Hi, we need a waiter and greeter robot for restaurant chains. Picture a friendly cartoon child that drives itself to the door and the tables, looks at people, gestures with its arms and shows them to their seats. It carries no trays. The chain owns the robots, runs them every day and pays for the repairs, so one technician with hand tools must be able to change a battery or a wheel drive on site. Plan for 100 a year, at a middle price.

Aisles are tight: it has to turn on the spot within a 600 mm circle with its arms down. Keep it under 1,350 mm tall and 45 kg. It should drive at 0.45 m/s or more, climb 1:12 ramps, cross 3 mm door strips and stop by itself before a step down. A shift is nine hours, moving half the time, on 24 V, and it recharges within 12 hours. Drinks will be spilled on it. Each hand holds a menu card or napkin holder of 0.3 kg, which screws on with M6. The chest must take the chain's own upright 10.1 inch screen, 149 x 229.5 mm, fed with 12 V. Children will pull and lean on it: 100 N at the end of an arm or on the face must break nothing, and I'd like it to stay on its feet too. No finger may get into a driven joint. Staff need an emergency stop, and must be able to push the robot away when it is switched off.

We have the usual workshop for small service machines: turning, milling, welding, laser cutting and bending, plastics forming, several kinds of 3D printing, and painting. Our suppliers do castings, mouldings, extrusions, stampings, gears, rubber, springs, plating and circuit boards.

**Design reasoning**

## Loads from the dining room

I estimate 36 kg, or 353 N.

- **Ramp:** 353 / 12 = 29 N of push.
- **Door strip:** a 50 mm castor needs 0.54 of its load to climb 3 mm. The front pair bears about 117 N, so 63 N.
- **Hand:** 100 N x 0.384 m = 38 N m at the shoulder.
- **Face:** 100 N at 1,052 mm = 105 N m at the floor.

## Turning in 600 mm

| Choice | Option | Result |
|---|---|---|
| Footing | driven wheels 150 mm behind the middle, castors in front | the same base sweeps about 790 mm: out |
| | fixed wheels in the middle, four fixed castors | at a ramp's foot the wheels hang 6 mm over the floor: out |
| | **sprung wheels in the middle, four castors** | turns about its centre and keeps its grip |
| Shoulder | plain planetary gear motor | a raised arm drops when power is cut: out |
| | **self-locking worm** | holds the arm without current |
| Shells | injection moulding | a large steel mould for each shell, for 100 a year: out |
| | hand-laid glass fibre | too much hand work per shell: out |
| | **vacuum-formed ABS** | one-sided forms; every wall needs draft |

The base is a 464 mm square with 156 mm corner radii. With its hatch and the turning head, the robot sweeps about 540 mm.

## Why it cannot stand 100 N on the face

The castors swivel 155 mm ahead of and behind the middle, with 23 mm of trail. In the worst position the rear contacts are 132 mm back: 353 N x 0.132 m = 46.6 N m. Before the sprung wheels have dropped their 8 mm and let go of the floor, the robot leans 3.5 degrees. With the centre of mass an estimated 346 mm up, that costs 353 x 0.346 x sin 3.5° = 7.5 N m. What remains is 39 N m, or 37 N on the face. A base of this shape that filled the 600 mm circle would reach only about 50 N. The smaller base falls shorter still and can't stay: even at 45 kg, or 441 N, every tipping edge must lie more than 105 / 441 = 0.24 m from the middle. More castors won't do: even with half this trail they could stand only 300 - 25 - 23 = 252 mm out, and eight of them would leave edges at 252 x cos 22.5° = 233 mm. It takes low ballast and a fixed ring 280 mm out, low over the floor, under a base that fills the circle. To clear a 1:12 ramp, the ring may bear only after 4.8 degrees of lean: 441 x (0.28 x cos 4.8° - 0.346 x sin 4.8°) = 110 N m against 105, so it must be tried first; drop sensors, stopping, strip push and wheel shaft must then be worked out again.

## Keeping 75 N on each wheel

Each gear motor hangs in a bent steel arm on a fore-and-aft pivot. A 90 N spring at 104 mm presses a wheel at 162 mm: 90 x 104 / 162 = 58 N, and the drive's own weight brings it to about 75 N. At a friction of 0.5 the two wheels push 75 N, enough for ramp and strip. The wheel drops 8 mm and rises 10 mm. On a trailing arm of the same size, 38 N of drive force would shift the wheel load by 38 x 48 / 162 = 11 N; with this pivot it doesn't.

## Joints and their drives

| Axis | Needs | Drive gives | Structure |
|---|---|---|---|
| Wheel | 1.2 N m on the ramp, 2.6 on a strip | 7.5 N m; the tyre slips at 3.1 | shaft rated 400 N; heeled onto one wheel it sees 353, acting 36 mm out, which the supplier has to confirm |
| Head turn | 0.045 kg m² x 7 rad/s² = 0.3 N m | 0.6 rated, 1 peak, by 3:1 belt | two 6905 bearings; face push puts 1.2 kN on one |
| Head nod | 2.5 kg, 30 mm off the axis: 0.7 N m | 1.2 rated; saver yields at 2.5 | two flanged ball bearings, so the servo bears no weight |
| Shoulder | payload 1.1, taken at the wrist, + arm about 0.8 = 1.9 N m | 4 rated | two 6002 bearings; a sideways pull puts 1.9 kN on one |
| Elbow | about 0.8 N m | set by hand, holds to 3 N m | rubber washers, end stops on both cheeks |

A friction clutch set to 6.5 N m lets a pushed arm give way, and so limits the load on the worm. That is a little over the gear motor's 5.5 N m, and is to be tested. A steel vane beyond the clutch meets the end stop and works the home switch, so homing finds the arm again after a slip. Under a sideways pull, a collar on the arm bears on the bearing housing and spares the clutch.

Vane, stop and switch lie in a closed guard. The arm's lid turns in its mouth with a 1 mm gap. Below the shoulders the torso's flanks are closed, as a raised arm would bare the wiring behind any window there.

## Frame and skin

Four 20 x 20 x 2 mm posts carry everything above the base. If they shared the face push as separate cantilevers, each would see 23 N m at the lower deck-bolt holes, about 42 MPa.

| Pieces | Material | Process | What it asks of the shape |
|---|---|---|---|
| Base cover, hatch, skirt, belt, torso halves, chest frame, face, hair, neck bowl | ABS | formed, routed, painted | even walls of 2 to 4 mm, draft, fixings bonded on or screwed through |
| Buns | PVC | rotational moulding | closed hollow with a vent |
| Arm shells, hair ornament | resin | printed, painted | seats and stops made in one |
| Pillars, blocks, guards | ABS | filament printed | a flat foot; inserts for threads |
| Seam strips | ABS | cut sheet | flat |
| Bottom plate, face plate, arm spines | aluminium 6061-T6 | laser cut, tapped | flat, 5 to 8 mm |
| Frame | steel S235 | sawn tube, laser-cut and partly bent sheet, welded | square joints |
| Swing arms, forks, yoke, cradle, brackets, deck, drive and castor plates, vanes | steel S235 | laser cut, bent where needed | holes clear of the bends |
| Housings, neck spindle | aluminium 6061-T6 | turned, drilled | seats reached from one end |
| Shoulder shafts, pins, spring posts | steel C45 | turned | round, with few milled features |
| Clutch plates | brass C260 | laser cut | D-shaped bore |

Motors, wheels, castors, bearings, battery, computer, scanner, cameras and sensors are bought. Suppliers make the two FR4 circuit boards and the wheel springs.

## Power, sight and wiring

The battery holds 720 Wh. I estimate 38 W standing and 75 W driving. Nine tenths of the charge gives 648 / 56.5 = 11 hours. The last tenth feeds the button that lifts the wheel brakes, which works with the main switch off.

The stop button cuts the motor supply through two relays in series, and spring brakes fall in. The computer stays on.

A laser scanner looks through the base slot, 80 mm over the floor. One depth camera looks out of an eye, another down through the mouth at tables and feet. Drop sensors watch the floor 309 mm ahead of the middle, 177 mm before the trailing front castors touch. At the motors' full 0.52 m/s, stopping on the way down a 1:12 ramp would take about 184 mm, so the computer keeps the robot to 0.46 m/s everywhere. Stopping then takes 50 mm of braking at 2.1 m/s² plus 69 mm in 0.15 s: 119 mm. Down the ramp, where 1.28 m/s² of braking is left, it takes 83 + 69 = 152 mm.

Power and signals climb through separate grommets at the waist. What runs off the body board would follow the cables down to the power board, so soft sealing putty fills the grommets and beds the skirt on the waist plate, and the posts are welded to that plate all round. Five 3 mm cables pass through the neck's 16 mm bore; four end in plugs at the face plate, where the head parts from the neck.

## Order of building, and repairs

The frame gets its deck and boards first, then stands on the bottom plate. Cover, skirt and belt are lowered over it. Wheel drives, built on the bench, go in from below. Neck and shoulder units follow, then the torso, arms and head.

For a battery, four hatch screws and two clamp screws come out and the pack slides backward. For a wheel drive, its two leads are unplugged through the hatch and four screws removed from below. The robot has to stand on a raised stand for that.

## Check against the brief

| Target | Verdict |
|---|---|
| 600 mm circle | met: about 540 |
| 1,350 mm tall | met: 1,226 over the ornament, under 1,250 when nodding |
| 45 kg | estimate 36; to be weighed |
| 0.45 m/s | met: 0.46 |
| 1:12 ramp | met by calculation: 29 N against 75 |
| 3 mm strips | 63 N against 75; to be tested on wet floors |
| Stop before a step | 119 of 177 mm on the level, 152 down a 1:12 ramp; to be tested |
| Nine hours | estimate 11 without the chest screen, for which 648 / 9 - 56.5 leaves about 15 W; the chain must tell us what it draws; to be tested |
| 12-hour charge | 30 Ah / 3 A = 10 h plus the final taper; to be tested |
| Spills | **missed** at the body board: the neck and shoulder openings above it are not sealed, and it needs a drip lid with ways out for its cables. Below it there are the putty at the waist, a 12 mm kerb inside the skirt and a foam-sealed hatch, but the scanner's slot and the hatch's two sensor holes are not sealed; to be tested |
| 0.3 kg per hand, M6 | met: 1.9 N m against 4 at the shoulder, about 0.8 against 3 at the elbow, with an M6 insert in each wrist |
| Chest screen | fits, with at least 1.6 mm to the straight walls and 0.8 at square corners, on a thin pad that lifts it off the floor's rounded edge. That pad isn't in the model yet, nor is anything that holds the screen in: it must be foam that sticks on both sides, and its grip is to be tested. The screen's 12 V feed is **missed**: the lead from the outlet is still to be laid, with a plug to suit the chain's screen |
| 100 N breaks nothing | to be tested, first at the shoulder bend's window |
| 100 N, still standing | **missed**: 37 to 54 N on the face tips it backward, by how the castors stand. Sideways on a hanging hand it has almost no margin: 43 N m against 277 N x 0.117 m + 76 N x 0.196 m, less 3 for the lean, or 44 N m. On an arm raised level (82 N m) it falls |
| Fingers | **missed**: the shoulder's guard leaves only 1 mm, but a finger fits under the level chin, where a nod closes the gap, and under the base's rim, 25 mm over the floor, where it can reach a tyre. One also gets through the shoulder bend's open window, 40 mm wide, past the clutch to the fixed housing, and a child's hand through an open eye, 82 x 76 mm, over the face plate to the nod joint. The bends need removable domed caps, and eyes and mouth clear windows, the mouth's with small sound holes; the cameras' sight through them is to be tested. The neck must be about 30 mm longer, and the skirt as much shorter, so that the nodding chin clears the torso by the 25 mm that ISO 13854 asks for a finger, not by 3. A soft bellows that lets the head turn must then close the neck, and a rubber lip the rim down to the floor; their drag is to be tested |
| Stop, pushing away | provided for; the circuit and the pushing effort are to be tested. **Missed** with a flat battery: the brakes stay on, so they need a hand release on the outside that springs back when let go, and whose cable unhooks when a wheel drive is changed; its room between the motors, whose brake ends lie 36 mm apart, is to be checked |
| Repair on site | battery: met. Wheel drive: missed with hand tools alone, as one technician needs a lifting stand for the 36 kg; a hand-cranked one for 45 kg that holds it upright, with room for a 165 mm wheel under the rim, must be supplied, and the bottom plate needs lifting points for it, as the shells can't bear the weight |
| Daily use | not shown: 4.5 h at 0.46 m/s is 7.5 km a shift, for which the makers of motors, tyres and castors must state a life |
| Middle price | not costed; parts, forms and hours must be priced for 100 a year, and the chain asked for its limit |

There is no bumper: contact is felt only through motor current. A contact strip round the base, inside the 600 mm circle, must open the stop circuit.

The model that follows has none of these changes yet. Wider base with its ring and ballast, longer neck with its bellows, shorter skirt, lip, drip lid, shoulder caps, face windows, contact strip, brake release, lifting points and the chest screen's pad and lead hold up its release; the stand is due by delivery.

design.py (build123d, millimetres) builds the pieces and their assembly, and ends with product, the parts list, where each made piece names the folder of its shop programs. Its other words: bodies: what moves as one, the first standing still; joins: how the copies of a body hold; joints: a tree, each at 0 in the pose drawn; stops: copies that meet at the end of a range; couples: gears, screws, belts and cables; rolls: how it runs on the floor; springs: their two ends; cables: drawn only; order: each copy with the way it comes from, and how far; show: about six seconds of the product at work; along: threaded on before the wire is fixed; yearly: how many are made in a year; spec: the ratings, loads, sizes and flows of such a product; drives: what moves each axis; tools: tool points with their payload. Part 1 of 5:

FILE: design.py
import math
from bisect import bisect
from functools import cache
from itertools import accumulate

from build123d import *


WALL = 3  # of the formed shells
BOND = 0.1  # glue line
LEAD = 0.5  # lead-in chamfer
CLEAR = {3: 3.4, 4: 4.5, 5: 5.5, 6: 6.6}  # clearance holes for M3 to M6
UP = (Align.CENTER, Align.CENTER, Align.MIN)
DOWN = (Align.CENTER, Align.CENTER, Align.MAX)
SIDES = (1, -1)  # left, right

# ---- Base cover, skirt and belt ----
BASE_Z0, BASE_Z1 = 25, 284
BASE_HALF, BASE_LEAN = 232, 2.2  # half width at the rim; the walls lean in, degrees
BASE_FLAT, BASE_EDGE = 76, 12  # half length of the flats; radius of the top edge
KERB, KERB_H, KERB_LEAN, KERB_FOOT = (268, 222, 104), 12, 3, 3  # an upstand inside the skirt keeps spills out of the base
SLOT_Z, SLOT = 74, (406, 26, 8)  # the scanner's slot
HATCH_Z, HATCH_OPENING, HATCH = 153, (352, 186, 16), (380, 234, 20)  # on the back, for battery, fuses, wheel drivers and computer
HATCH_WALL, HATCH_GAP, HATCH_SEAL = 2.5, 1.05, (2, 6, 1.5)  # it stands on the rivet nuts' heads; foam tape: from the opening, width, thickness
HATCH_SCREW_TURN, HATCH_SCREWS_Z = 30, (46, 260)  # degrees round the base's corners
PANEL_X, PANEL_Z = 45, 205  # main switch, reset button and charging socket on the hatch
SWITCH_HOLE, SOCKET_HOLE = 23, 16.2  # round rocker switch; GX16 socket, 16 mm buttons and sonars
SONAR_X, SONAR_BELOW = 60, 55  # two sonars under that panel look behind the robot
SKIRT_Z0, SKIRT_Z1, SKIRT_EDGE = BASE_Z1 + 1.5, 462, 6
SKIRT_HEM = [(0, 118), (22, 122), (58, 128), (99, 116), (134, 88), (156, 47), (163, 0)]  # a quarter of the two legs
SKIRT_TOP = [(0, 113), (20, 115), (52, 111), (86, 95), (116, 69), (136, 37), (142, 0)]
BELT_Z0, BELT_Z1, BELT_WALL, BELT_EDGE = 446, 464, 2, 4
BELT_AXES = (148, 124)
WAIST_OPENING = (224, 170, 45)  # the frame passes through skirt and belt
WAIST_SCREWS = [(x, y) for x in (-30, 30) for y in (-94, 94)]

# ---- Torso ----
TORSO_Z0, TORSO_Z1 = 464.5, 917
TORSO_ROUND, FLANK_ROUND = 36, 14  # the top's rounding to front and back, and to the flanks
CHEST_Y, BACK_Y = 127, 121
SEAM_Y, SEAM_GAP = -15, 0.4  # the halves part in the plane of the shoulder axis, behind the arms
TORSO = [  # height, front, its bow, crease x, crease y, half width, rear corner x, rear corner y, back, its bow
    (452, 132, 25, 130, 79, 158, 133, 74, 131, 13),
    (465, 126, 24, 125, 76, 152, 128, 70, 125, 13),
    (480, 122, 22, 122, 75, 148, 124, 67, 121, 12),
    (530, 124.5, 11, 131, 87, 148.8, 127, 65, BACK_Y, 5),
    (590, CHEST_Y, 0, 142, 97, 151.2, 132, 62, BACK_Y, 0),
    (690, CHEST_Y, 0, 151, 102, 155.2, 143, 60, BACK_Y, 0),
    (770, CHEST_Y, 0, 154, 103, 158.4, 150, 62, BACK_Y, 0),
    (830, CHEST_Y, 0, 153, 103, 157, 149, 62, BACK_Y, 0),
    (TORSO_Z1 - TORSO_ROUND, CHEST_Y, 0, 150, 102, 153, 143, 58, BACK_Y, 0),
]
TORSO_STEPS = 33
TORSO_DRAFT = 2  # of flanks and top, from the seam
SHOULDER_Z, SHOULDER_HOLE = 815, 88
NECK_OPENING = (218, 210, 98)  # the nodding chin dips into it, 3 clear
CHEST_Z, CHEST_WALL = 745, 4
CHEST_FRAME = (190, 272, 16)
CHEST_RECESS, RECESS_DEPTH, RECESS_DRAFT, RECESS_EDGE = (155, 235, 5), 22, 3, 3  # its floor takes a 10.1 inch screen module of 149 x 229.5, upright
CHEST_OPENING = (168, 248, 11)
CHEST_SLOT_X, CHEST_SLOT = 58, (26, 160, 3)
FRONT_FIX_X, FRONT_FIX_Z, BACK_FIX_X, BACK_FIX_Z = 40, (648, 846), 28, (620, 740)  # the halves' fixings on the frame
STOP_Z, STOP_HOLE = 800, 22.3  # 22 mm stop button on the back
BRAKE_BUTTON_Z = 700  # while it is held, the wheels' brakes are lifted and the robot can be pushed
LAP, LAP_Z = (20, 90, 2), 640  # strips behind the side seams

# ---- Head, about the crossing of its two axes ----
NECK_Y, NOD_Z = -6, 1052
FACE_R, HAIR_GAP = 165, 1.2  # the gap takes up the scatter of the face's formed wall
HAIR_OUT = HAIR_GAP + WALL
BROW_ANGLE, BROW_R, CROWN_ANGLE = 16, 146, 75  # the skull is three tangent arcs
CHIN_ANGLE, CHIN_FLARE, CHIN_LIP, CHIN_Z = 45.5, 9, 8, -128  # the chin turns into a lip that leans by CHIN_LIP degrees
HAIR_SEAM_Y, HAIR_DRAFT = -14, 1.5  # between fringe and back hair
NAPE_Z = -121  # the back hair's rim
HAIRLINE = [(-118, 70), (-104, 64), (-84, 44), (-50, 10), (HAIR_SEAM_Y, -26)]  # (y, z), from the brow to the temple
HAIR_EDGE = 2  # the fringe rolls over onto the face
EYE_X, EYE_Z, EYE = 64, 10, (41, 38)
MOUTH_Z, MOUTH_HALF, MOUTH_DEEP, MOUTH_CORNER = -40, 33, 35, 6
BUN_R, BUN_OUT, BUN_COLLAR, BUN_BACK, BUN_DOWN = 57, 214, 36, 32, 13.5  # radius, distance, collar radius, degrees back and down
BUN_PIN, BUN_VENT = (4, 10), 4.2
ORNAMENT_R, ORNAMENT_HALF, ORNAMENT_OUT, ORNAMENT_Z, ORNAMENT_TURN = 25, 17, 98, 149, 29
PEG_D, PEG_RISE = 8, 55  # the ornament's peg; degrees over the level
BOWL_WALL, BOWL_R, BOWL_TOP, BOWL_HOLE = 2.5, 164.5, -116, 144  # the dark neck rolls in the torso's opening
HAIR_SCREW_BACK, HAIR_SCREW_ANGLE = 3, 4  # degrees behind the face's rim, and off the level
TAPE_D, TAPE_RISE, TAPE_TURNS = 25, 36, (-70, -25, 25, 70)  # discs of foam tape hold the fringe: degrees up the brow and round it

# ---- Arms, about the crossing of the shoulder axis and the arm's own ----
ARM_X = 201
BEND_R, BEND_TUBE, ARM_WALL = 32, 28, 2.5
BEND_WALL = 4  # it carries a push on the arm past the window to the stop
BEND_WINDOW = (-16, -17, 40)  # from x, from z, width
BEND_SEAM, BEND_SEAM_Z = (1, 0.5), -34  # its seams, along the top and round it under the window: width, depth
ARM_SEAM_Z, SPIGOT_R, SPIGOT_LEN = -65, 25.3, 30
ARM_SCREW_Z, ARM_SCREW_SEAT = -82, 28
UPPER_ARM, FOREARM, FOREARM_SPLAY = 186, 198, 3.5
SLEEVE_TOP_R, SLEEVE_LOW_R, SLEEVE_LOW_Z, ARCH_R = 28.5, 36, -142, 44
BALL_R, BALL_FLAT, BALL_CUT, CHEEK_X, CHEEK_R = 39, 26.5, 26, 28, 23
FOREARM_TOP_R, FOREARM_TIP_R, WRIST_SPIGOT = 30, 24, (26, 14)
WRIST_WALL, WRIST_BOSS, WRIST_PIN = 4, (16, 12), (4, 14)  # the tip takes a hand on an M6 insert and a pin, whose hole drains it: diameter, off the axis
VENT_Z, VENT = (-143, -153), (28, 5)  # two slits over the outer cheek
ELBOW_SEAT, ELBOW_HOLE = 31, 6.3  # of the bolt's head and of its nut
ELBOW_LUG, LUG_W, LUG_X, LUG_PLAY, ELBOW_RANGE = (18.5, 24.5), 12, 22.5, 0.4, 90  # a stop on each cheek: radii, width, its face
BALL_FLAT_WALL = 7.5
ELBOW_WASHER = (34, 28, 1.7)  # a narrow ring of soft rubber, squeezed to 1.5; the bolt is set until the elbow slips at 3 N m


# Standard parts
CAP, BUTTON = "ISO4762", "ISO7380"
PITCH = {3: 0.5, 4: 0.7, 5: 0.8, 6: 1}
HEADS = {CAP: {3: (5.5, 3), 4: (7, 4), 5: (8.5, 5), 6: (10, 6)}, BUTTON: {3: (5.7, 1.65), 4: (7.6, 2.2), 5: (9.5, 2.75), 6: (10.5, 3.3)}}
HEX = {3: 5.5, 4: 7, 5: 8, 6: 10, 10: 16}  # across the flats of nuts and standoffs
LOCK_NUTS = {5: (4.7, 6.2), 6: (5.2, 7)}  # ISO 7040: height of the hexagon, and over the nylon ring
PLAIN_NUTS, WASHER = {4: 3.2, 5: 4.7, 6: 5.2}, (7, 3.2, 0.5)  # ISO 4032 heights; M3 washer
INSERT_LEN = {3: 6, 4: 8, 5: 8, 6: 10}  # knurled inserts, in a hole of d + 1
RIVET_NUT, RIVET_NUT_HEAD, RIVET_NUT_NECK = (6, 10), (9, 1), (4.7, 5.5)  # M4: diameters and lengths
LEVELLER, LEVELLER_NUT, LEVELLER_STUD = (25, 6), (12, 5), (6, 25)  # levelling foot: sole, hexagon, stud
BUSH, BUSH_FLANGE = (8, 10, 5.5), (15, 1)  # plain bush: bore, outside, length
B6002, B6905, BF625 = (15, 32, 9), (25, 42, 9), (5, 16, 5)  # bore, outside, width
RING_EDGE = 0.3
BORE_CLIPS = {32: (33.7, 1.3, 1.2, 3.2), 42: (44.5, 1.85, 1.75, 4.1)}  # DIN 472: groove, its width, thickness, breadth
SHAFT_CLIPS = {15: (14.3, 1.1, 1, 2.2), 25: (23.9, 1.3, 1.2, 3)}  # DIN 471, likewise
SLIP = 0.03  # comes off a pilot or shaft that slides into its bore
PRESS, LIGHT_PRESS, DOWEL_OVER = 0.02, 0.01, 0.01  # a bush over its bore's size; a K7 seat under the outer ring's; m6 dowels over theirs
E_CLIP = (6, 12, 0.7)  # DIN 6799: groove, outside, thickness
NEMA_SIDE, NEMA_HOLES, NEMA_PILOT = 42.3, 31, 22  # NEMA 17
GROMMET = (20, 15, 25)  # hole, bore, flange
SENSOR_D, SENSOR_PITCH, SENSOR_LEN, SENSOR_GAP, SENSOR_NUT = 5, 0.5, 25, 0.8, 2.5  # inductive home switches
SCREWS = {  # standard, thread, length; on chassis and drives, those without a lock nut are set with medium threadlocker
    "Wheel motor screw": (CAP, 5, 12), "Wheel screw": (BUTTON, 6, 16), "Foot screw": (BUTTON, 6, 12),
    "Castor screw": (BUTTON, 6, 16), "Castor post screw": (BUTTON, 6, 16), "Castor plate screw": (BUTTON, 6, 12),
    "Drive plate screw": (BUTTON, 6, 16), "Swing screw": (BUTTON, 5, 16), "Spring post screw": (BUTTON, 5, 12), "Spring cap screw": (BUTTON, 5, 12),
    "Scanner screw": (CAP, 3, 8), "Scanner seat screw": (BUTTON, 4, 10), "Drop sensor screw": (CAP, 3, 16), "Battery screw": (BUTTON, 5, 12), "Driver screw": (CAP, 4, 8), "Deck screw": (BUTTON, 5, 35),
    "Computer screw": (CAP, 3, 6), "Board screw": (BUTTON, 3, 6), "Cover screw": (BUTTON, 5, 12), "Hatch screw": (BUTTON, 4, 16), "Waist screw": (BUTTON, 3, 8),
    "Chest screw": (CAP, 4, 10), "Back screw": (BUTTON, 4, 10), "Shoulder motor screw": (CAP, 3, 14), "Shoulder stop screw": (BUTTON, 5, 30), "Guard screw": (BUTTON, 3, 6), "Arm screw": (BUTTON, 4, 20),
    "Elbow bolt": (CAP, 6, 70), "Neck screw": (BUTTON, 3, 8), "Neck stop screw": (BUTTON, 5, 30), "Neck motor screw": (CAP, 3, 6), "Yoke screw": (CAP, 5, 10),
    "Servo screw": (BUTTON, 3, 8), "Horn screw": (CAP, 4, 45), "Idler screw": (CAP, 5, 30), "Cradle screw": (CAP, 4, 8),
    "Face plate screw": (CAP, 4, 12), "Camera screw": (CAP, 3, 10), "Camera bracket screw": (CAP, 3, 6), "Speaker screw": (CAP, 3, 6), "Hair screw": (BUTTON, 3, 8),
}
STANDOFFS = {  # thread, length, stud
    "Castor post": (6, 30, 0), "Cover post": (6, 180, 0), "Battery post": (5, 40, 8), "Scanner post": (3, 12, 4), "Servo post": (3, 40, 0),
    "Board standoff": (3, 8, 6), "Back standoff": (4, 50, 8), "Neck post": (5, 110, 8), "Camera post": (3, 60, 6),
}

# Bottom plate and what stands on it
PLATE_Z0, PLATE_T, PLATE_HALF = 34, 6, 226
PLATE_Z1 = PLATE_Z0 + PLATE_T
DRIVE_OPENING, OPENING_R = [(15, 42), (118, 65), (174, 84)], 5  # each wheel drive goes in from below: from x, and half the width at motor, spring and wheel
BLOCK_X, BLOCK_Y, BLOCK = 57, 216, (24, 10, 18)  # the cover's bonded blocks: width, behind the screw, height
SCANNER_Y, SCANNER_D, SCANNER_H, SCANNER_BEAM, SCANNER_HOLES = -187, 76, 41, 34, 40  # its beam passes over the castor plates and through the slot
SCANNER_NOTCH, SCANNER_SEAT, SCANNER_SEAT_HOLES = (82, 96, 5), (114, 52, 12), (98, 26)  # it goes in from below, on a seat of its own
BATTERY, BATTERY_Z, BATTERY_WINDOW = (116, 290, 68), 118, (118, 70, 4)  # it lies over the motors, and slides out through deck and hatch
TRAY_T, TRAY_PLAY, TRAY_LEN, TRAY_LIP, TRAY_TONGUE = 2, 0.5, 244, 18, (80, 10)  # the tongue stops the pack in front: width, reach
BATTERY_BAR, BATTERY_BAR_HOLES = (30, 110, 5), 90
PAD, PAD_SET = (30, 56, 4.5), 3  # foam, and what it is squeezed to
DECK_Z, DECK_T, DECK, DECK_SCREWS_Z = 168, 3, (340, 184, 5), (124, 252)  # upright on the rear posts; x on it is as seen from behind
DRIVER_X, DRIVERS_Z, DRIVER, DRIVER_EARS, DRIVER_HOLES = 114, (218, 160), (56, 88, 28), 108, 98  # the left wheel's over the right one's
COMPUTER_Y, COMPUTER, COMPUTER_EARS, COMPUTER_HOLES = 140, (140, 84, 40), 164, (152, 64)
EAR_T = 2  # of the drivers', computer's and speaker's mounting ears
BOARD_T, BOARD_CORNER, BOARD_INSET, BOARD_HOLE, BOARD_SPAN = 1.6, 3, 5, 3.2, 150  # a longer board is also held halfway
POWER_BOARD_AT, POWER_BOARD, BODY_BOARD_Y, BODY_BOARD = (-116, 162), (168, 104), -8, (116, 84)  # the power board stands on end

# Wheel drives, along z from the gearhead's face
WHEEL_R, WHEEL_W, WHEEL_Z, TYRE_T, HUB_D, HUB_KEYWAY = 82.5, 36, 18, 12, 36, 2.3
GEARHEAD_X, GEARHEAD, WHEEL_MOTOR = 160, (60, 52), (57, 90)  # the motor with its brake
WHEEL_PILOT, WHEEL_MOTOR_HOLES, WHEEL_MOTOR_SHAFT, WHEEL_COLLAR = (28, 6), 40, (14, 35, 5), (17, 7)  # shaft: diameter, length, key
HUB_END = WHEEL_MOTOR_SHAFT[1] + 1  # past the shaft, so that the washer clamps it
WHEEL_WASHER, END_TAP = (25, CLEAR[6], 4), 14

# Each wheel drive lies in a sprung swing arm, whose pivot runs fore and aft, so that neither driving nor braking changes the wheel's load; x and z from that pivot
PIVOT_X, PIVOT_Z = 34, 48
DRIVE_PLATE_X, DRIVE_PLATE, DRIVE_PLATE_T, DRIVE_SCREWS_X, FOOT_SCREW_ROOM = 86, (140, 132, 6), 4, (28, 103), 13  # four screws from below free a whole drive
SWING_T, SWING_HALF, SWING_FLOOR, SWING_SEAT = 4, 32, -3, 30  # half its inside width; its floor's middle; half the gearhead's seat
SWING_LIPS, SWING_TOP, SWING_EAR, SWING_RELIEF = (22, 80), 20, 10, 8  # the lips' ends and top; their ears round the pivot
SWING_TAB, SWING_TAB_HOLE = 28, 10  # for the spring
SWING_RANGE = (-2.8, 3.5)  # the wheel drops 8 and rises 10
FORK_T, FORK_W, FORK_TOP, FORK_PLAY, FORK_HOLES = 3, 32, 12, 0.5, (30, 16)
PIN_D, PIN_HOLE, PIN_END, PIN_PLAY = 8, 8.1, 4, 0.6
SPRING_Y, SPRING_REACH = 48, 104
SPRING_D, SPRING_WIRE, SPRING_COILS, SPRING_FREE, SPRING_FITTED = 22, 2, 9, 88, 48  # 90 N: with its drive's weight, a wheel presses the floor with 75 N
POST_FOOT_D, POST_STEM_D, POST_TAP = 16, 8, 11
CAP_D, CAP_T, CAP_NOSE, CAP_BORE = 26, 3, 14, 8.5

# The body stands on four castors
CASTOR_H, CASTOR_D, CASTOR_W, CASTOR_TRAIL, CASTOR_TOP, CASTOR_HOLES = 70, 50, 20, 23, (60, 2), 48
CASTOR_X, CASTOR_Y, CASTOR_ROOM, CASTOR_MOUTH = 140, 155, 100, 76  # as far out as they can swivel inside the cover; the notch that each swivels in
CASTOR_PLATE_T, CASTOR_PLATE, CASTOR_POST_R, CASTOR_POST_ANGLES, LOBE_R = 4, (64, 64, 8), 60, (90, 195, 345), 8
CASTOR_TURN = 30  # each plate faces its corner of the base, so many degrees off the way of travel

# A drop sensor on each castor plate looks out at the floor beyond castor and tyre: in front through the scanner's slot, behind through the hatch
DROP_SENSOR, DROP_HOLES, DROP_WINDOW, DROP_PEEP = (28, 11, 12), 20, 8, (14, 44)  # the hatch's hole: diameter, distance along the beam
BRACKET_T, DROP_FOOT, DROP_W = 2, (64, 16, 4), 32
DROP_KNEE, DROP_SLOPE, DROP_UP, DROP_END = 8, 60, 20, 28  # the bend, ahead of the castor's middle; degrees; up the slope to the sensor and to the end

# Welded frame
POSTS, TUBE, TUBE_WALL, TUBE_R, TUBE_VENT = (150, 110), 20, 2, 3, 8
FOOT, FOOT_SCREWS_X = (230, 26, 6), (-50, 0, 50)
SHEET = 3  # waist plate, shoulder plate, webs, cross bars, yoke and cradle
WAIST_PLATE, WAIST_Z, GROMMETS = (250, 204, 95), SKIRT_Z1 - WALL, [(42, 58), (-42, 58)]
TOP_Z, TOP_PLATE, TOP_PLATE_Y = 869, (176, 148, 8), 6
SHOULDER_X, FLANGE_W, FLANGE_BELOW = 105, 60, 30
CROSS_BAR, WEB_H, WELD_GAP = (170, 20), 30, 0.2
TIE_Z, TIE_HOLE, TIE = 808, 4.8, (11.4, 1.2, 4.8)  # push-mount tie round the head's cables: loop, thickness, width
PILLAR_FOOT, PILLAR_D = (16, 4), 12

# Shoulders, along z from the gearhead's face
WORM_BOX, WORM_BOX_TOP, WORM_CENTRES = (44, 53, 56), 24, 17  # the gearbox is alike on both faces, and its motor hangs down
SHOULDER_MOTOR_LEN, SHOULDER_PILOT, SHOULDER_MOTOR_SHAFT = 48, 5, (8, 25, 3)
PILOT_PLAY = 0.5  # the gearbox centres itself by its shaft before its screws are tightened
SHOULDER_FLANGE, SHOULDER_BODY, RELIEF = (54, 5), 38, (28, 3)
SEAT_Z, SLEEVE, HOUSING_END = 29, (19, 10), 61  # the bearings' shoulder; the sleeve between them
STACK_END = SEAT_Z + 2 * B6002[2] + SLEEVE[1]
SOCKET_D, SOCKET_Z, SOCKET_END = 20, 7, 27
COLLAR_Z, COLLAR_W, COLLAR_PLAY = 24, 10, 0.15  # a greased running fit on the housing: the vane strays 0.3 at most in its switch's gap
VANE_Z, VANE_R, VANE_HUB_R, VANE_SEAT, VANE_FLATS = 14, 42, 30, (52, 44), 49  # on the arm, past the clutch; its seat's outside and bore
STOP_CIRCLE, STOP_ANGLE = 37, -16  # of the vane's stop and home switch; degrees from the top toward the back
GUARD_R, GUARD_WALL, GUARD_END, GUARD_GAP, GUARD_PLAY = 45, 2, 25, 1, 0.2  # a pot round vane, stop and switch; a lid on the arm turns in its mouth
GUARD_LID_Z, GUARD_LAND, GUARD_HOLE, GUARD_SCREWS = 22, 0.5, 10, [(-23, 27), (23, 27)]  # its inner wall ends so far from the vane, and keeps that off the switch
CLUTCH_Z, CLUTCH_D, CLUTCH_T, LINING_T, CLUTCH_SHAFT, CLUTCH_FLAT, CLUTCH_PITCH, CLUTCH_END = 84, 26, 3, 2, 10, 8, 1, 113
DISC_SPRING, DISC_SPRING_SET, DISC_SPRINGS, CLUTCH_NUT = (20, 10.2, 1.1), 1.3, 3, 5  # DIN 2093 A in series, each 1.55 high when free; the nut is set with threadlocker so that the arm slips at 6.5 N m
SPINE_T, SPINE_W, SPINE_LEN, SPINE_HOLE, SPINE_TAP = 8, 30, 95, 10.1, 9
SPINE_X = SHOULDER_X + CLUTCH_Z + CLUTCH_T + LINING_T + SPINE_T / 2 - ARM_X
BEND_START = SHOULDER_X + VANE_Z + SHEET - ARM_X
SHOULDER_RANGE = (-25, 95)  # between the vane's stops; the controller keeps 5 degrees off each

# Neck, along z from the shoulder plate's top
NECK_FLANGE, NECK_BODY, NECK_LOW, NECK_THROAT, NECK_CIRCLE = (72, 4), 50, -32, 36, 30
NECK_SEAT, NECK_SLEEVE, NECK_SPACER = -1, (30, 8), (41.9, 37, 8)
NECK_STACK = NECK_SEAT - 2 * B6905[2] - NECK_SPACER[2]
NECK_END_PLAY = 0.2
NECK_CLIP_Z = NECK_STACK - NECK_SLEEVE[1] - NECK_END_PLAY
PULLEY_Z, PULLEY_LEN, PULLEY_HUB, PULLEY_FACE = NECK_SEAT + NECK_SLEEVE[1], 16, 7, 7
BELT_PITCH, BELT_W, BELT_TEETH, SMALL_TEETH, LARGE_TEETH, BELT_CENTRES, BELT_SLACK = 2, 6, 100, 20, 60, 58.6, 4  # GT2; with the motor slid in, the belt lifts over its pulley
NECK_MOTOR_LEN, NECK_MOTOR_SHAFT = 40, (5, 24, 4.5)  # diameter, length, over its flat
SPINDLE_BORE, SPINDLE_FLANGE, SPINDLE_LOW, NECK_POSTS = 16, (70, 9), -39, 34
SPINDLE_TOP = PULLEY_Z + PULLEY_LEN + SPINDLE_FLANGE[1]
NECK_LUG, BUFFER, NECK_STOP_ANGLE = (6, 24), (10, 5.5, 14), 82  # the lug's rubber sleeve meets a stop 5 degrees past the range
SPACER = (8, 5.3, 15)  # of the neck's and shoulders' stops, and of the nod axis's bearings
TURN_RANGE, NOD_RANGE = 60, 12

# Head bracket, about the crossing of the head's axes
YOKE_Z = TOP_Z + SPINDLE_TOP + STANDOFFS["Neck post"][1] - NOD_Z
YOKE_HALF, YOKE_W, YOKE_TOP, YOKE_REAR = 40, 52, 36, (42, 24, 5)  # its legs' front edges stop the cradle's web at each end of the nod
SERVO, SERVO_AXIS, SERVO_UP, SERVO_DOWN, SERVO_EARS, SERVO_HOLES = (40.4, 20), 10.1, 10, 26.7, (54.5, 2.5), (49.5, 10)  # standard size
HORN_D, HORN_T, HORN_W, HORN_REACH, HORN_DIP, HORN_OUT, HORN_SPACER = 20, 6, 10, 42, 30, 18, (8, 4.3, 35)  # the servo saver's arm points back and down
CRADLE_HALF, CRADLE_Y, CRADLE_H, CRADLE_REAR, CRADLE_HOLES, CRADLE_LEVER_W = YOKE_HALF + SPACER[2] + 1, -35, 51, 16, (52, 32), 13
FACE_PLATE_T, FACE_PLATE, FACE_PLATE_Z, FACE_PLATE_EARS, FACE_PLATE_HOLES = 5, (204, 100, 20), -4, (276, 44, 6), (256, 24)
EAR_BLOCK_X, EAR_BLOCK_TAB, EAR_BLOCK_H, EAR_BLOCK_REAR = (118, 140), 12, 44, 16
LIGHT_RING, LIGHT_PLUGS = (66, 52, 2), (110, 70)  # its sockets, degrees round it
HEAD_PLUGS_X, HEAD_PLUG_Z = (-27, -9, 9, 27), 35  # the head parts from the neck at four M8 sockets, whose plugs, 10 across, pass spindle and grommets
M8_SOCKET, M8_PITCH, M8_FLANGE, M8_MOUTH = (10, 12), 0.75, (12, 3), (8, 7)  # its thread in the panel; hexagon; room for the plug
CAMERA, CAMERA_LENS, CAMERA_HOLES = (34, 34, 16), (14, 12), 24
SPEAKER_Z, SPEAKER, SPEAKER_EARS, SPEAKER_HOLES = -37, (70, 30, 17), 88, 80
CAMERA_DIP, CAMERA_KNEE, CAMERA_UP = 50, 8, 25  # a second camera looks down through the mouth at tables, seats and feet: degrees; its bracket's bend, over the posts; up the slope
CAMERA_BAR, CAMERA_POSTS_X = (110, 10, 3), 50

# Panel parts on the back
STOP_COLLAR, STOP_HEAD, STOP_RISE, STOP_THREAD, STOP_NUT, STOP_BLOCKS, STOP_DEEP = (29.5, 11), (40, 19), 39, (22, 13), (29, 6), (20, 38), 47
SWITCH_BEZEL, SWITCH_DEEP, ROCKER_D = (26, 2.2), 17, 19.2
SOCKET_THREAD, SOCKET_FLANGE, SOCKET_BACK, SOCKET_NUT = (16, 11.5), (19, 2.5), 7.5, (18, 2)
RESET_HEAD, RESET_THREAD, RESET_DEEP, RESET_KNOB, RESET_TRAVEL = (18, 2), (16, 15), 33, 12, 2.5
STOP_TRAVEL, SWITCH_TAB, ROCKER_TIP = 5, 8, 10
SONAR_HEAD, SONAR_THREAD = (20, 3), (16, 20)

# Sockets, on their units and boards
BATTERY_PLUG, SCANNER_PLUG_Z = (36, 46), 9
SMALL_PLUG, SERVO_PLUG, CAMERA_PLUG = (8, 4, 3), (3, -6), (0, 8)  # the keyed socket of a small unit: its sizes and places
WHEEL_MOTOR_PLUG, BRAKE_PLUG, SHOULDER_MOTOR_PLUG, NECK_MOTOR_PLUG = (35.5, -64), (31, -84), (-26, -74), (-26, -34)  # y, z of their mouths
DRIVER_PLUGS_X, DRIVER_PLUG_Z = (-18, 0, 18), 20
COMPUTER_PLUGS = {"right driver": -58.5, "left driver": -45.5, "body board": -32.5, "speaker": -19.5, "eye camera": -6.5, "mouth camera": 6.5, "scanner": 19.5, "screen": 32.5, "power board": 45.5, "supply": 58.5}
COMPUTER_PLUG_Z = 16
POWER_PLUGS = {
    "battery": (64, -34), "switch": (22, -34), "charger": (71, -18), "left driver": (-49, 3), "right driver": (-49, -7), "body board": (-50, 35),
    "stop": (-32, 45), "reset": (-16, 45), "usb": (14, 52), "computer": (77, 28), "screen": (77, 14), "left brake": (-64, 26), "right brake": (-76, 26), "brake button": (-64, 45),
    "front left drop": (58, 46), "front right drop": (58, 37), "rear left drop": (32, 46), "rear right drop": (32, 37), "left sonar": (45, 46), "right sonar": (45, 37),
}
BODY_PLUGS = {
    "supply": (47, 24), "left shoulder": (26, 35), "neck": (4, 35), "right shoulder": (-18, 35), "usb": (-40, 42),
    "left home": (52, 6), "right home": (-52, -12), "neck home": (0, -36), "servo": (52, -10), "lights": (-52, -25),
}

# ======== Shapes that several pieces use


def sin(degrees):
    return math.sin(math.radians(degrees))


def cos(degrees):
    return math.cos(math.radians(degrees))


def tan(degrees):
    return math.tan(math.radians(degrees))


def polar(radius, *angles):
    return [(radius * cos(a), radius * sin(a)) for a in angles]


def square(x, y=None, about=(0, 0)):
    """The four corners of a pattern x by y."""
    return [(about[0] + a * x / 2, about[1] + b * (y or x) / 2) for a in (-1, 1) for b in (-1, 1)]


def facing(at, way):
    """A place whose z points along way."""
    return Plane(origin=at, z_dir=way).location


def half_section(points):
    """The section of a turned piece, from its corners (radius, z)."""
    with BuildSketch(Plane.XZ) as section:
        Polygon(*points, align=None)
    return section.sketch


def bent_section(plane, corners, thickness):
    """The section of a bent sheet along the corners of its middle line; the inside radius is one thickness."""
    with BuildSketch(plane) as section:
        with BuildLine():
            FilletPolyline(*corners, radius=1.5 * thickness)
        trace(line_width=thickness)
    return section.sketch


def circles(plane, points, d):
    with BuildSketch(plane) as holes:
        with Locations(*points):
            Circle(d / 2)
    return holes.sketch


def rounded_window(plane, centre, size):
    with BuildSketch(plane) as window:
        with Locations(centre):
            RectangleRounded(*size)
    return window.sketch


def tapped_hole(d, deep):
    """A blind tapped hole down from z = 0; the drill goes three pitches deeper."""
    core, end = (d - PITCH[d]) / 2, deep + 3 * PITCH[d]
    with BuildPart() as hole:
        revolve(half_section([(0, 0), (d / 2, 0), (d / 2, -deep), (core, -deep), (core, -end), (0, -end - core * tan(31))]), Axis.Z)
    return hole.part


def insert_hole(d):
    with BuildPart() as hole:
        Cylinder((d + 1) / 2, 2 * INSERT_LEN[d] + 3)
    return hole.part

# ======== Base cover, skirt and belt

SLOT_PLANE = Plane(origin=(0, (SLOT_Z - BASE_Z0) * tan(BASE_LEAN) - BASE_HALF, SLOT_Z), x_dir=(1, 0, 0), z_dir=(0, -1, 0))
PANEL_PLANE = Plane(origin=(0, BASE_HALF + HATCH_GAP + HATCH_WALL - (PANEL_Z - BASE_Z0) * tan(BASE_LEAN), PANEL_Z), x_dir=(-1, 0, 0), z_dir=(0, cos(BASE_LEAN), sin(BASE_LEAN)))
PANEL_HOLES = {-PANEL_X: SWITCH_HOLE, 0: SOCKET_HOLE, PANEL_X: SOCKET_HOLE}
SONAR_HOLES = [(-s * SONAR_X, -SONAR_BELOW) for s in SIDES]


def base_half(z, inset=0):
    return BASE_HALF - (z - BASE_Z0) * tan(BASE_LEAN) - inset


def base_body(inset, bottom):
    with BuildPart() as body:
        for z in (bottom, BASE_Z1 - inset):
            with BuildSketch(Plane.XY.offset(z)):
                RectangleRounded(2 * base_half(z, inset), 2 * base_half(z, inset), base_half(z, inset) - BASE_FLAT)
        loft(ruled=True)
        fillet(body.edges().group_by(Axis.Z)[-1], BASE_EDGE - inset)
    return body.part


def cover_body(inset, bottom, top):
    """The base with the kerb on it."""
    w, h, r = KERB
    with BuildPart() as body:
        add(base_body(inset, bottom))
        for z in (BASE_Z1 - inset, top):
            less = inset + (z - BASE_Z1) * tan(KERB_LEAN)
            with BuildSketch(Plane.XY.offset(z)):
                RectangleRounded(w - 2 * less, h - 2 * less, r - less)
        loft(ruled=True)
        ledge = body.faces().filter_by(Plane.XY).sort_by(Axis.Z)[1]
        fillet(ledge.inner_wires()[0].edges(), KERB_FOOT + inset)
    return body.part


def hatch_window(size, grown=0):
    return rounded_window(Plane.XZ, (0, HATCH_Z), (size[0] + 2 * grown, size[1] + 2 * grown, size[2] + grown))


def hatch_screw_places(out):
    """Square to the cover's wall, and so far out from it."""
    ways = [Vector(s * sin(HATCH_SCREW_TURN), cos(HATCH_SCREW_TURN)) for s in SIDES]
    return [facing(Vector(s * BASE_FLAT, BASE_FLAT, z) + way * (base_half(z) - BASE_FLAT), way + Vector(0, 0, tan(BASE_LEAN))) * Pos(0, 0, out) for s, way in zip(SIDES, ways) for z in HATCH_SCREWS_Z]


@cache
def make_base_cover():
    with BuildPart() as cover:
        add(cover_body(0, BASE_Z0, BASE_Z1 + KERB_H))
        add(cover_body(WALL, 0, BASE_Z1 + 2 * KERB_H), mode=Mode.SUBTRACT)
        extrude(rounded_window(SLOT_PLANE, (0, 0), SLOT), BASE_HALF / 2, both=True, mode=Mode.SUBTRACT)
        extrude(hatch_window(HATCH_OPENING), -2 * BASE_HALF, mode=Mode.SUBTRACT)
        with Locations(*hatch_screw_places(0)):
            Cylinder(RIVET_NUT[0] / 2, 4 * WALL, mode=Mode.SUBTRACT)
    return cover.part


@cache
def make_hatch():
    with BuildPart() as hatch:
        add(base_body(-HATCH_GAP - HATCH_WALL, BASE_Z0))
        add(base_body(-HATCH_GAP, 0), mode=Mode.SUBTRACT)
        extrude(hatch_window(HATCH), -2 * BASE_HALF, mode=Mode.INTERSECT)
        with Locations(*hatch_screw_places(0)):
            Cylinder(CLEAR[4] / 2, 4 * WALL, mode=Mode.SUBTRACT)
        for x, d in PANEL_HOLES.items():
            extrude(circles(PANEL_PLANE, [(x, 0)], d), 2 * WALL, both=True, mode=Mode.SUBTRACT)
        extrude(circles(PANEL_PLANE, SONAR_HOLES, SOCKET_HOLE), 2 * WALL, both=True, mode=Mode.SUBTRACT)
        with Locations(*PEEP_HOLES):
            Cylinder(DROP_PEEP[0] / 2, 4 * WALL, mode=Mode.SUBTRACT)
    return hatch.part


@cache
def make_hatch_seal():
    off, width, thick = HATCH_SEAL
    with BuildPart() as seal:
        add(base_body(-HATCH_GAP, BASE_Z0))
        add(base_body(thick - HATCH_GAP, 0), mode=Mode.SUBTRACT)
        extrude(hatch_window(HATCH_OPENING, off + width), -2 * BASE_HALF, mode=Mode.INTERSECT)
        extrude(hatch_window(HATCH_OPENING, off), -2 * BASE_HALF, mode=Mode.SUBTRACT)
    return seal.part


def skirt_outline(z, inset):
    """The two legs at height z: they run together towards the belt."""
    share = (z - SKIRT_Z0) / (SKIRT_Z1 - SKIRT_Z0)
    quarter = [Vector(*a) + (Vector(*b) - Vector(*a)) * share for a, b in zip(SKIRT_HEM, SKIRT_TOP)]
    half = quarter + [Vector(p.X, -p.Y) for p in quarter[-2::-1]]
    points = [Vector(p.X, p.Y, z) for p in half] + [Vector(-p.X, p.Y, z) for p in half[-2:0:-1]]
    steps = [(Vector(*b) - Vector(*a)).length for a, b in zip(SKIRT_HEM, SKIRT_HEM[1:])]
    run = [0, *accumulate((steps + steps[::-1]) * 2)]
    line = Edge.make_spline(points, periodic=True, parameters=run)
    inward = [line.tangent_at(p).cross(Vector(0, 0, 1)) for p in points]
    return Wire([Edge.make_spline([p + n * inset for p, n in zip(points, inward)], periodic=True, parameters=run)])


def skirt_body(inset, bottom):
    body = Solid.make_loft([skirt_outline(z, inset) for z in (bottom, SKIRT_Z1 - inset)], ruled=True)
    return body.fillet(SKIRT_EDGE - inset, body.edges().group_by(Axis.Z)[-1])


@cache
def make_skirt():
    with BuildPart() as skirt:
        add(skirt_body(0, SKIRT_Z0))
        add(skirt_body(WALL, SKIRT_Z0 - 10), mode=Mode.SUBTRACT)
        extrude(rounded_window(Plane.XY.offset(SKIRT_Z1), (0, 0), WAIST_OPENING), 2 * WALL, both=True, mode=Mode.SUBTRACT)
        extrude(circles(Plane.XY.offset(SKIRT_Z1), WAIST_SCREWS, CLEAR[3]), 2 * WALL, both=True, mode=Mode.SUBTRACT)
    return skirt.part


def belt_body(inset, bottom):
    with BuildPart() as body:
        for z in (bottom, BELT_Z1 - inset):
            with BuildSketch(Plane.XY.offset(z)):
                Ellipse(*(a - inset - (z - BELT_Z0) * tan(3) for a in BELT_AXES))
        loft(ruled=True)
        fillet(body.edges().group_by(Axis.Z)[-1], BELT_EDGE - inset)
    return body.part


@cache
def make_belt():
    with BuildPart() as belt:
        add(belt_body(0, BELT_Z0))
        add(belt_body(BELT_WALL, BELT_Z0 - 10), mode=Mode.SUBTRACT)
        extrude(rounded_window(Plane.XY.offset(BELT_Z1), (0, 0), WAIST_OPENING), 2 * WALL, both=True, mode=Mode.SUBTRACT)
        extrude(circles(Plane.XY.offset(BELT_Z1), WAIST_SCREWS, CLEAR[3]), 2 * WALL, both=True, mode=Mode.SUBTRACT)
    return belt.part


# ======== Torso


def torso_row(z):
    """The torso's sizes at height z, on curves through the rows that never overshoot them."""
    rates = [[(v - u) / (b[0] - a[0]) for u, v in zip(a, b)] for a, b in zip(TORSO, TORSO[1:])]
    slopes = [rates[0], *([2 * p * q / (p + q) if p * q > 0 else 0 for p, q in zip(a, b)] for a, b in zip(rates, rates[1:])), rates[-1]]
    k = min(bisect([row[0] for row in TORSO], z), len(TORSO) - 1) - 1
    h = TORSO[k + 1][0] - TORSO[k][0]
    t = (z - TORSO[k][0]) / h
    return [(1 + 2 * t) * (1 - t) ** 2 * a + t * (1 - t) ** 2 * h * p + t * t * (3 - 2 * t) * b + t * t * (t - 1) * h * q for a, b, p, q in zip(TORSO[k], TORSO[k + 1], slopes[k], slopes[k + 1])]


def torso_outline(z, side):
    """Points round the torso: a flat chest, a bevel, a crease, a flat flank and a round back. The flank has the draft of one half."""
    _, front, bow, cx, cy, half, rx, ry, back, hump = torso_row(z)
    chest = [Vector(f * cx, bow * (f / 0.76) ** 2 - front) for f in (0.2, 0.5, 0.64, 0.76)]
    crease, flank = Vector(cx, -cy), [Vector(half - side * y * tan(TORSO_DRAFT), SEAM_Y + y) for y in (-22, -8, 8, 22)]
    rear = [Vector(rx + 2, ry - 8), Vector(rx - 14, ry + 22), Vector(0.72 * rx, back - 12 - hump), *[Vector(f * rx, back - hump * (f / 0.56) ** 2) for f in (0.52, 0.4, 0.28, 0.1)]]
    left = chest + [crease + (chest[-1] - crease).normalized() * 14, crease, crease + (flank[0] - crease).normalized() * 14] + flank + rear
    corners = left[-6:] + [Vector(-p.X, p.Y) for p in left[::-1]] + left[:-6]
    cut = [q for a, b, c in zip(corners[-1:] + corners, corners, corners[1:] + corners[:1]) for q in ((a + b) / 2, (a + b * 6 + c) / 8)]
    return [Vector(p.X, p.Y, z) for p in cut]


@cache
def torso_body(inset, side):
    low, high = TORSO[0][0], TORSO[-1][0]
    net = [torso_outline(low + (high - low) * k / TORSO_STEPS, side) for k in range(TORSO_STEPS + 1)]
    top, middle = net[-1], net[TORSO_STEPS // 2]
    for angle in (18, 36, 54, 72, 90):
        across, along = 1 - FLANK_ROUND * (1 - cos(angle)) / TORSO[-1][5], 1 - TORSO_ROUND * (1 - cos(angle)) / CHEST_Y
        net.append([Vector(p.X * across, SEAM_Y + (p.Y - SEAM_Y) * along, p.Z + (TORSO_ROUND - side * (p.Y - SEAM_Y) * along * tan(TORSO_DRAFT)) * sin(angle)) for p in top])
    run = [0, *accumulate((b - a).length for a, b in zip(middle, middle[1:] + middle[:1]))]
    rings = []
    for k, ring in enumerate(net):
        below, above = net[max(k - 1, 0)], net[min(k + 1, len(net) - 1)]
        rise = [Vector(0, 0, 1) if k == 0 else b - a for a, b in zip(below, above)]
        round_ = [(c - b).normalized() + (b - a).normalized() for a, b, c in zip(ring[-1:] + ring, ring, ring[1:] + ring[:1])]
        out = [Vector(0, 0, 1) if ring is net[-1] else a.cross(b).normalized() for a, b in zip(round_, rise)]
        rings.append(Wire([Edge.make_spline([p - n * inset for p, n in zip(ring, out)], periodic=True, parameters=run)]))
    return Solid.make_loft(rings)


def torso_half(side):
    """The shell behind (1) or before (-1) the seam, with the neck and shoulder openings."""
    with BuildPart() as half:
        add(torso_body(0, side))
        with Locations((0, SEAM_Y + side * (100 + SEAM_GAP / 2), TORSO_Z0)):
            Box(400, 200, 500, align=UP, mode=Mode.INTERSECT)
        add(torso_body(WALL, side), mode=Mode.SUBTRACT)
        extrude(rounded_window(Plane.XY.offset(TORSO_Z1), (0, NECK_Y), NECK_OPENING), TORSO_ROUND, both=True, mode=Mode.SUBTRACT)
        extrude(circles(Plane.YZ, [(SEAM_Y, SHOULDER_Z)], SHOULDER_HOLE), 200, both=True, mode=Mode.SUBTRACT)
    return half.part


BACK_FIXINGS = [(s * BACK_FIX_X, z) for z in BACK_FIX_Z for s in SIDES]
FRONT_FIXINGS = [(s * FRONT_FIX_X, z) for z in FRONT_FIX_Z for s in SIDES]


@cache
def make_torso_front():
    with BuildPart() as front:
        add(torso_half(-1))
        extrude(rounded_window(Plane.XZ.offset(CHEST_Y), (0, CHEST_Z), CHEST_OPENING), 10, both=True, mode=Mode.SUBTRACT)
    return front.part


@cache
def make_torso_back():
    with BuildPart() as back:
        add(torso_half(1))
        extrude(circles(Plane.XZ.offset(-BACK_Y), BACK_FIXINGS, CLEAR[4]), 10, both=True, mode=Mode.SUBTRACT)
        extrude(circles(Plane.XZ.offset(-BACK_Y), [(0, STOP_Z)], STOP_HOLE), 10, both=True, mode=Mode.SUBTRACT)
        extrude(circles(Plane.XZ.offset(-BACK_Y), [(0, BRAKE_BUTTON_Z)], SOCKET_HOLE), 10, both=True, mode=Mode.SUBTRACT)
    return back.part


def recess_body(grown):
    """The recess of the chest frame, whose face is z = 0 and whose floor lies above."""
    w, h, r = CHEST_RECESS
    with BuildPart() as body:
        for z in (0, RECESS_DEPTH + grown):
            more = grown - z * tan(RECESS_DRAFT)
            with BuildSketch(Plane.XY.offset(z)):
                RectangleRounded(w + 2 * more, h + 2 * more, r + more)
        loft(ruled=True)
        fillet(body.edges().group_by(Axis.Z)[-1], RECESS_EDGE + grown)
    return body.part


@cache
def make_chest_frame():
    with BuildPart() as frame:
        extrude(rounded_window(Plane.XY, (0, 0), CHEST_FRAME), CHEST_WALL)
        add(recess_body(CHEST_WALL))
        add(recess_body(0), mode=Mode.SUBTRACT)
        fillet(frame.edges().group_by(Axis.Z)[0], RECESS_EDGE)
        for side in SIDES:
            extrude(rounded_window(Plane.XY, (side * CHEST_SLOT_X, 0), CHEST_SLOT), 2 * RECESS_DEPTH, mode=Mode.SUBTRACT)
    return frame.part


# ======== Head


def skull(grown, bottom=CHIN_Z):
    """The head's body of revolution, grown beyond the face's outside."""
    brow = Vector(cos(BROW_ANGLE), sin(BROW_ANGLE)) * (FACE_R - BROW_R)
    crown_r = BROW_R + brow.X / cos(CROWN_ANGLE)
    crown = brow + Vector(cos(CROWN_ANGLE), sin(CROWN_ANGLE)) * (BROW_R - crown_r)
    flare = Vector(cos(CHIN_ANGLE), -sin(CHIN_ANGLE)) * (FACE_R + CHIN_FLARE)
    with BuildPart() as body:
        with BuildSketch(Plane.XZ):
            with BuildLine():
                top = CenterArc(crown, crown_r + grown, CROWN_ANGLE, 90 - CROWN_ANGLE)
                CenterArc(brow, BROW_R + grown, BROW_ANGLE, CROWN_ANGLE - BROW_ANGLE)
                CenterArc((0, 0), FACE_R + grown, -CHIN_ANGLE, CHIN_ANGLE + BROW_ANGLE)
                chin = CenterArc(flare, CHIN_FLARE - grown, 180 - CHIN_ANGLE, CHIN_ANGLE - CHIN_LIP) @ 1
                Polyline(chin, (chin.X - (chin.Y - bottom) * tan(CHIN_LIP), bottom), (0, bottom), top @ 1)
            make_face()
        revolve(axis=Axis.Z)
    return body.part.rotate(Axis.Z, 90)


def hair_body(grown, bottom, front=HAIR_SEAM_Y):
    """The back of the skull, carried on with draft over the face's rim."""
    with BuildPart() as body:
        add(skull(grown, bottom).rotate(Axis.Z, 180))
        split(bisect_by=Plane.XZ, keep=Keep.BOTTOM)
        rim = body.faces().filter_by(Plane.XZ)[0]
        loft([rim, Pos(0, front, 0) * scale(rim, 1 - front * tan(HAIR_DRAFT) / FACE_R, about=(0, 0, 0), mode=Mode.PRIVATE)], ruled=True)
    return body.part


HAIR_SCREW_WAYS = [Vector(s * cos(HAIR_SCREW_ANGLE) * cos(HAIR_SCREW_BACK), cos(HAIR_SCREW_ANGLE) * sin(HAIR_SCREW_BACK), t * sin(HAIR_SCREW_ANGLE)) for s in SIDES for t in SIDES]
TAPE_WAY = Vector(0, -cos(TAPE_RISE), sin(TAPE_RISE))
BUN_WAYS = [Vector(s * cos(BUN_DOWN) * cos(BUN_BACK), cos(BUN_DOWN) * sin(BUN_BACK), -sin(BUN_DOWN)) for s in SIDES]
PEG_WAY = Vector(cos(PEG_RISE) * sin(ORNAMENT_TURN), -cos(PEG_RISE) * cos(ORNAMENT_TURN), sin(PEG_RISE))


def hair_screw_places(radius):
    return [facing(way * radius, way) for way in HAIR_SCREW_WAYS]


def features():
    """Eyes and smiling mouth, seen from the front."""
    with BuildSketch() as mouth:
        with Locations((0, MOUTH_Z)):
            Ellipse(MOUTH_HALF, MOUTH_DEEP)
            Rectangle(3 * MOUTH_HALF, 2 * MOUTH_DEEP, align=(Align.CENTER, Align.MAX), mode=Mode.INTERSECT)
        fillet(mouth.vertices().group_by(Axis.Y)[-1], MOUTH_CORNER)
    with BuildSketch(Plane.XZ) as holes:
        add(mouth.sketch)
        with Locations(*[(s * EYE_X, EYE_Z) for s in SIDES]):
            Ellipse(*EYE)
    return holes.sketch


def below_hairline():
    """What the fringe leaves free, seen from the side."""
    with BuildSketch(Plane.YZ) as free:
        with BuildLine():
            Spline(*HAIRLINE, tangents=[(1, 0), (1, -1)])
            Polyline(HAIRLINE[-1], (20, HAIRLINE[-1][1] + HAIR_SEAM_Y - 20), (20, -200), (-200, -200), (-200, HAIRLINE[0][1]), HAIRLINE[0])
        make_face()
    return free.sketch


@cache
def make_face_shell():
    with BuildPart() as face:
        add(skull(0))
        add(skull(-WALL, CHIN_Z - 10), mode=Mode.SUBTRACT)
        split(bisect_by=Plane.XZ)
        extrude(features(), 2 * FACE_R, mode=Mode.SUBTRACT)
    return face.part


@cache
def make_fringe_tape():
    with BuildPart() as tape:
        add(skull(HAIR_GAP))
        with Locations(facing(TAPE_WAY * FACE_R, TAPE_WAY)):
            Cylinder(TAPE_D / 2, TAPE_D, mode=Mode.INTERSECT)
        add(skull(0), mode=Mode.SUBTRACT)
    return tape.part


@cache
def make_fringe():
    with BuildPart() as fringe:
        add(skull(HAIR_OUT))
        add(skull(HAIR_GAP, CHIN_Z - 10), mode=Mode.SUBTRACT)
        split(bisect_by=Plane.XZ.offset(SEAM_GAP - HAIR_SEAM_Y))
        extrude(below_hairline(), 200, both=True, mode=Mode.SUBTRACT)
        outside = skull(HAIR_OUT).shell()
        hairline = fringe.edges().filter_by(GeomType.BSPLINE).filter_by(lambda e: (e @ 0.5).Z < HAIRLINE[0][1] + BOND and outside.distance_to(e @ 0.5) < BOND)
        fillet(hairline, HAIR_EDGE)
        with Locations(facing(PEG_WAY * FACE_R, PEG_WAY)):
            Cylinder(PEG_D / 2, 10 * WALL, mode=Mode.SUBTRACT)
    return fringe.part


@cache
def make_back_hair():
    with BuildPart() as hair:
        add(hair_body(HAIR_OUT, CHIN_Z))
        split(bisect_by=Plane.XY.offset(NAPE_Z))
        add(hair_body(HAIR_GAP, CHIN_Z - 10, HAIR_SEAM_Y - 10), mode=Mode.SUBTRACT)
        with Locations(*hair_screw_places(FACE_R)):
            Cylinder(CLEAR[3] / 2, 4 * WALL, mode=Mode.SUBTRACT)
        with Locations(*[facing(way * FACE_R, way) for way in BUN_WAYS]):
            Cylinder(BUN_VENT / 2, 4 * WALL, mode=Mode.SUBTRACT)
    return hair.part


def bowl_body(inset, top):
    """A dish about the nod axis, whose upright rim lies in the chin's lip."""
    rim = skull(-WALL - BOND).faces().sort_by(Axis.Z)[0].bounding_box().max.X
    with BuildPart() as body:
        with BuildSketch(Plane.XZ) as section:
            Polygon((0, top), (0, -200), (rim - inset + (-200 - CHIN_Z) * tan(CHIN_LIP), -200), (rim - inset + (top - CHIN_Z) * tan(CHIN_LIP), top), align=None)
            Circle(BOWL_R - inset, mode=Mode.INTERSECT)
            fillet(section.vertices().filter_by(lambda v: v.X > 1 and v.Y < top - 1), 4 - inset)
        revolve(axis=Axis.Z)
    return body.part


@cache
def make_neck_bowl():
    with BuildPart() as bowl:
        add(bowl_body(0, BOWL_TOP))
        add(bowl_body(BOWL_WALL, BOWL_TOP + 5), mode=Mode.SUBTRACT)
        Cylinder(BOWL_HOLE / 2, 4 * BOWL_R, mode=Mode.SUBTRACT)
    return bowl.part

def bun_body(inset):
    """A ball on a short collar, whose foot is dished to the hair; z points away from the head."""
    with BuildPart() as body:
        with BuildSketch(Plane.XZ) as section:
            Circle(BUN_R - inset)
            Polygon((0, 0), (0, -BUN_R), (BUN_COLLAR - inset, -BUN_R), (BUN_COLLAR - inset + BUN_R * tan(5), 0), align=None)
            Rectangle(2 * BUN_R, 3 * BUN_R, align=(Align.MIN, Align.CENTER), mode=Mode.INTERSECT)
            with Locations((0, -BUN_OUT)):
                Circle(FACE_R + HAIR_OUT + BOND + inset, mode=Mode.SUBTRACT)
            fillet(section.vertices().sort_by(Axis.Y)[0], 4 - inset)
        revolve(axis=Axis.Z)
    return body.part


@cache
def make_bun():
    with BuildPart() as bun:
        add(bun_body(0))
        add(bun_body(WALL), mode=Mode.SUBTRACT)
        Cylinder(BUN_VENT / 2, BUN_R, align=DOWN, mode=Mode.SUBTRACT)
    return bun.part


@cache
def make_ornament():
    """A round hair clip with two slanted notches, upright on the fringe."""
    front = Plane(origin=(0, 0, 0), x_dir=(cos(ORNAMENT_TURN), sin(ORNAMENT_TURN), 0), z_dir=(sin(ORNAMENT_TURN), -cos(ORNAMENT_TURN), 0))
    front = Plane(origin=front.z_dir * ORNAMENT_OUT + Vector(0, 0, ORNAMENT_Z), x_dir=front.x_dir, z_dir=front.z_dir)
    smile = CenterArc((1, 2), 12, 185, 125)
    with BuildPart() as clip:
        with Locations(front):
            Cylinder(ORNAMENT_R, 2 * ORNAMENT_HALF)
        fillet(clip.edges().filter_by(GeomType.CIRCLE), ORNAMENT_HALF - 4)
        with BuildSketch(front):
            with Locations((-7, 13), (12, 3)):
                SlotOverall(17, 8, rotation=62)
        extrude(amount=2 * ORNAMENT_HALF, mode=Mode.SUBTRACT)
        with BuildSketch(front.offset(ORNAMENT_HALF - 3)):
            SlotArc(smile, 3)
        extrude(amount=4, mode=Mode.SUBTRACT)
        add(skull(HAIR_OUT + BOND), mode=Mode.SUBTRACT)
        with Locations(facing(PEG_WAY * (FACE_R - 3), PEG_WAY)):
            Cylinder(PEG_D / 2 - BOND, 10, align=UP)
        add(skull(HAIR_GAP), mode=Mode.SUBTRACT)
    return clip.part


# ======== Arm shells


def bend_tube(radius, start, end):
    with BuildPart() as tube:
        with BuildLine(Plane.XZ) as path:
            FilletPolyline((start, 0), (0, 0), (0, end), radius=BEND_R)
        with BuildSketch(Plane.YZ.offset(start)):
            Circle(radius)
        sweep(path=path.line)
    return tube.part


def double_d(grown):
    with BuildSketch() as seat:
        Circle(VANE_SEAT[0] / 2 + grown)
        Rectangle(VANE_FLATS + 2 * grown, 2 * VANE_R, mode=Mode.INTERSECT)
    return seat.sketch


@cache
def make_shoulder_bend():
    """A pipe bend, open on its outer curve for the clutch nut. Its spigot carries the upper arm and takes the spine."""
    with BuildPart() as bend:
        add(bend_tube(BEND_TUBE, BEND_START, ARM_SEAM_Z))
        add(bend_tube(BEND_TUBE - BEND_WALL, BEND_START - 1, ARM_SEAM_Z + 4), mode=Mode.SUBTRACT)
        with Locations((0, 0, ARM_SEAM_Z)):
            Cylinder(SPIGOT_R, SPIGOT_LEN, align=DOWN)
        chamfer(bend.edges().group_by(Axis.Z)[0], LEAD)
        with BuildSketch(Plane.XY.offset(ARM_SEAM_Z + 5)):
            Circle(SPIGOT_R - ARM_WALL)
            with Locations((SPINE_X, 0)):
                Rectangle(SPINE_T + 6, 2 * SPIGOT_R, mode=Mode.SUBTRACT)
                Rectangle(SPINE_T + 0.4, SPINE_W + 0.4)
        extrude(amount=-SPIGOT_LEN - 6, mode=Mode.SUBTRACT)
        extrude(circles(Plane.XZ, [(SPINE_X, ARM_SCREW_Z)], CLEAR[4]), 40, both=True, mode=Mode.SUBTRACT)
        x, z, width = BEND_WINDOW
        with BuildSketch(Plane.XZ):
            with Locations((BEND_TUBE, BEND_SEAM_Z)):
                Rectangle(2 * BEND_SEAM[1], BEND_SEAM[0])
        revolve(axis=Axis.Z, mode=Mode.SUBTRACT)
        with BuildSketch(Plane.XZ):
            with BuildLine():
                FilletPolyline((BEND_START, BEND_TUBE), (BEND_TUBE, BEND_TUBE), (BEND_TUBE, BEND_SEAM_Z), radius=BEND_R + BEND_TUBE)
            trace(line_width=2 * BEND_SEAM[1])
        extrude(amount=BEND_SEAM[0] / 2, both=True, mode=Mode.SUBTRACT)
        with BuildPart(mode=Mode.SUBTRACT) as window:
            with Locations((x, 0, z)):
                Box(60, width, 60, align=(Align.MIN, Align.CENTER, Align.MIN))
            fillet(window.edges().filter_by(Axis.X) + window.edges().filter_by(Axis.Z) + window.edges().filter_by(Axis.Y), 3)
        start, bore, wall = SHOULDER_X + COLLAR_Z - ARM_X, SHOULDER_BODY / 2 + COLLAR_PLAY, BEND_TUBE - ARM_WALL / 2
        with BuildSketch():  # under a sideways pull this collar bears on the drive's housing, and spares the clutch
            Polygon((start, wall), (start, bore + 1), (start + 1, bore), (start + COLLAR_W, bore), (start + COLLAR_W + wall - bore, wall), align=None)
        revolve(axis=Axis.X)
        with BuildSketch(Plane.YZ.offset(SHOULDER_X + GUARD_LID_Z - ARM_X)):  # the lid that shuts the guard
            Circle(GUARD_R - GUARD_WALL - GUARD_GAP)
            Circle(wall - LEAD, mode=Mode.SUBTRACT)
        extrude(amount=ARM_WALL)
        with BuildSketch(Plane.YZ.offset(BEND_START)):  # the vane's seat
            Circle(wall)
            Circle(VANE_SEAT[1] / 2, mode=Mode.SUBTRACT)
        extrude(amount=SHEET)
        with BuildSketch(Plane.YZ.offset(BEND_START)):
            add(double_d(0))
            Circle(VANE_SEAT[1] / 2, mode=Mode.SUBTRACT)
        extrude(amount=-SHEET)
    return bend.part
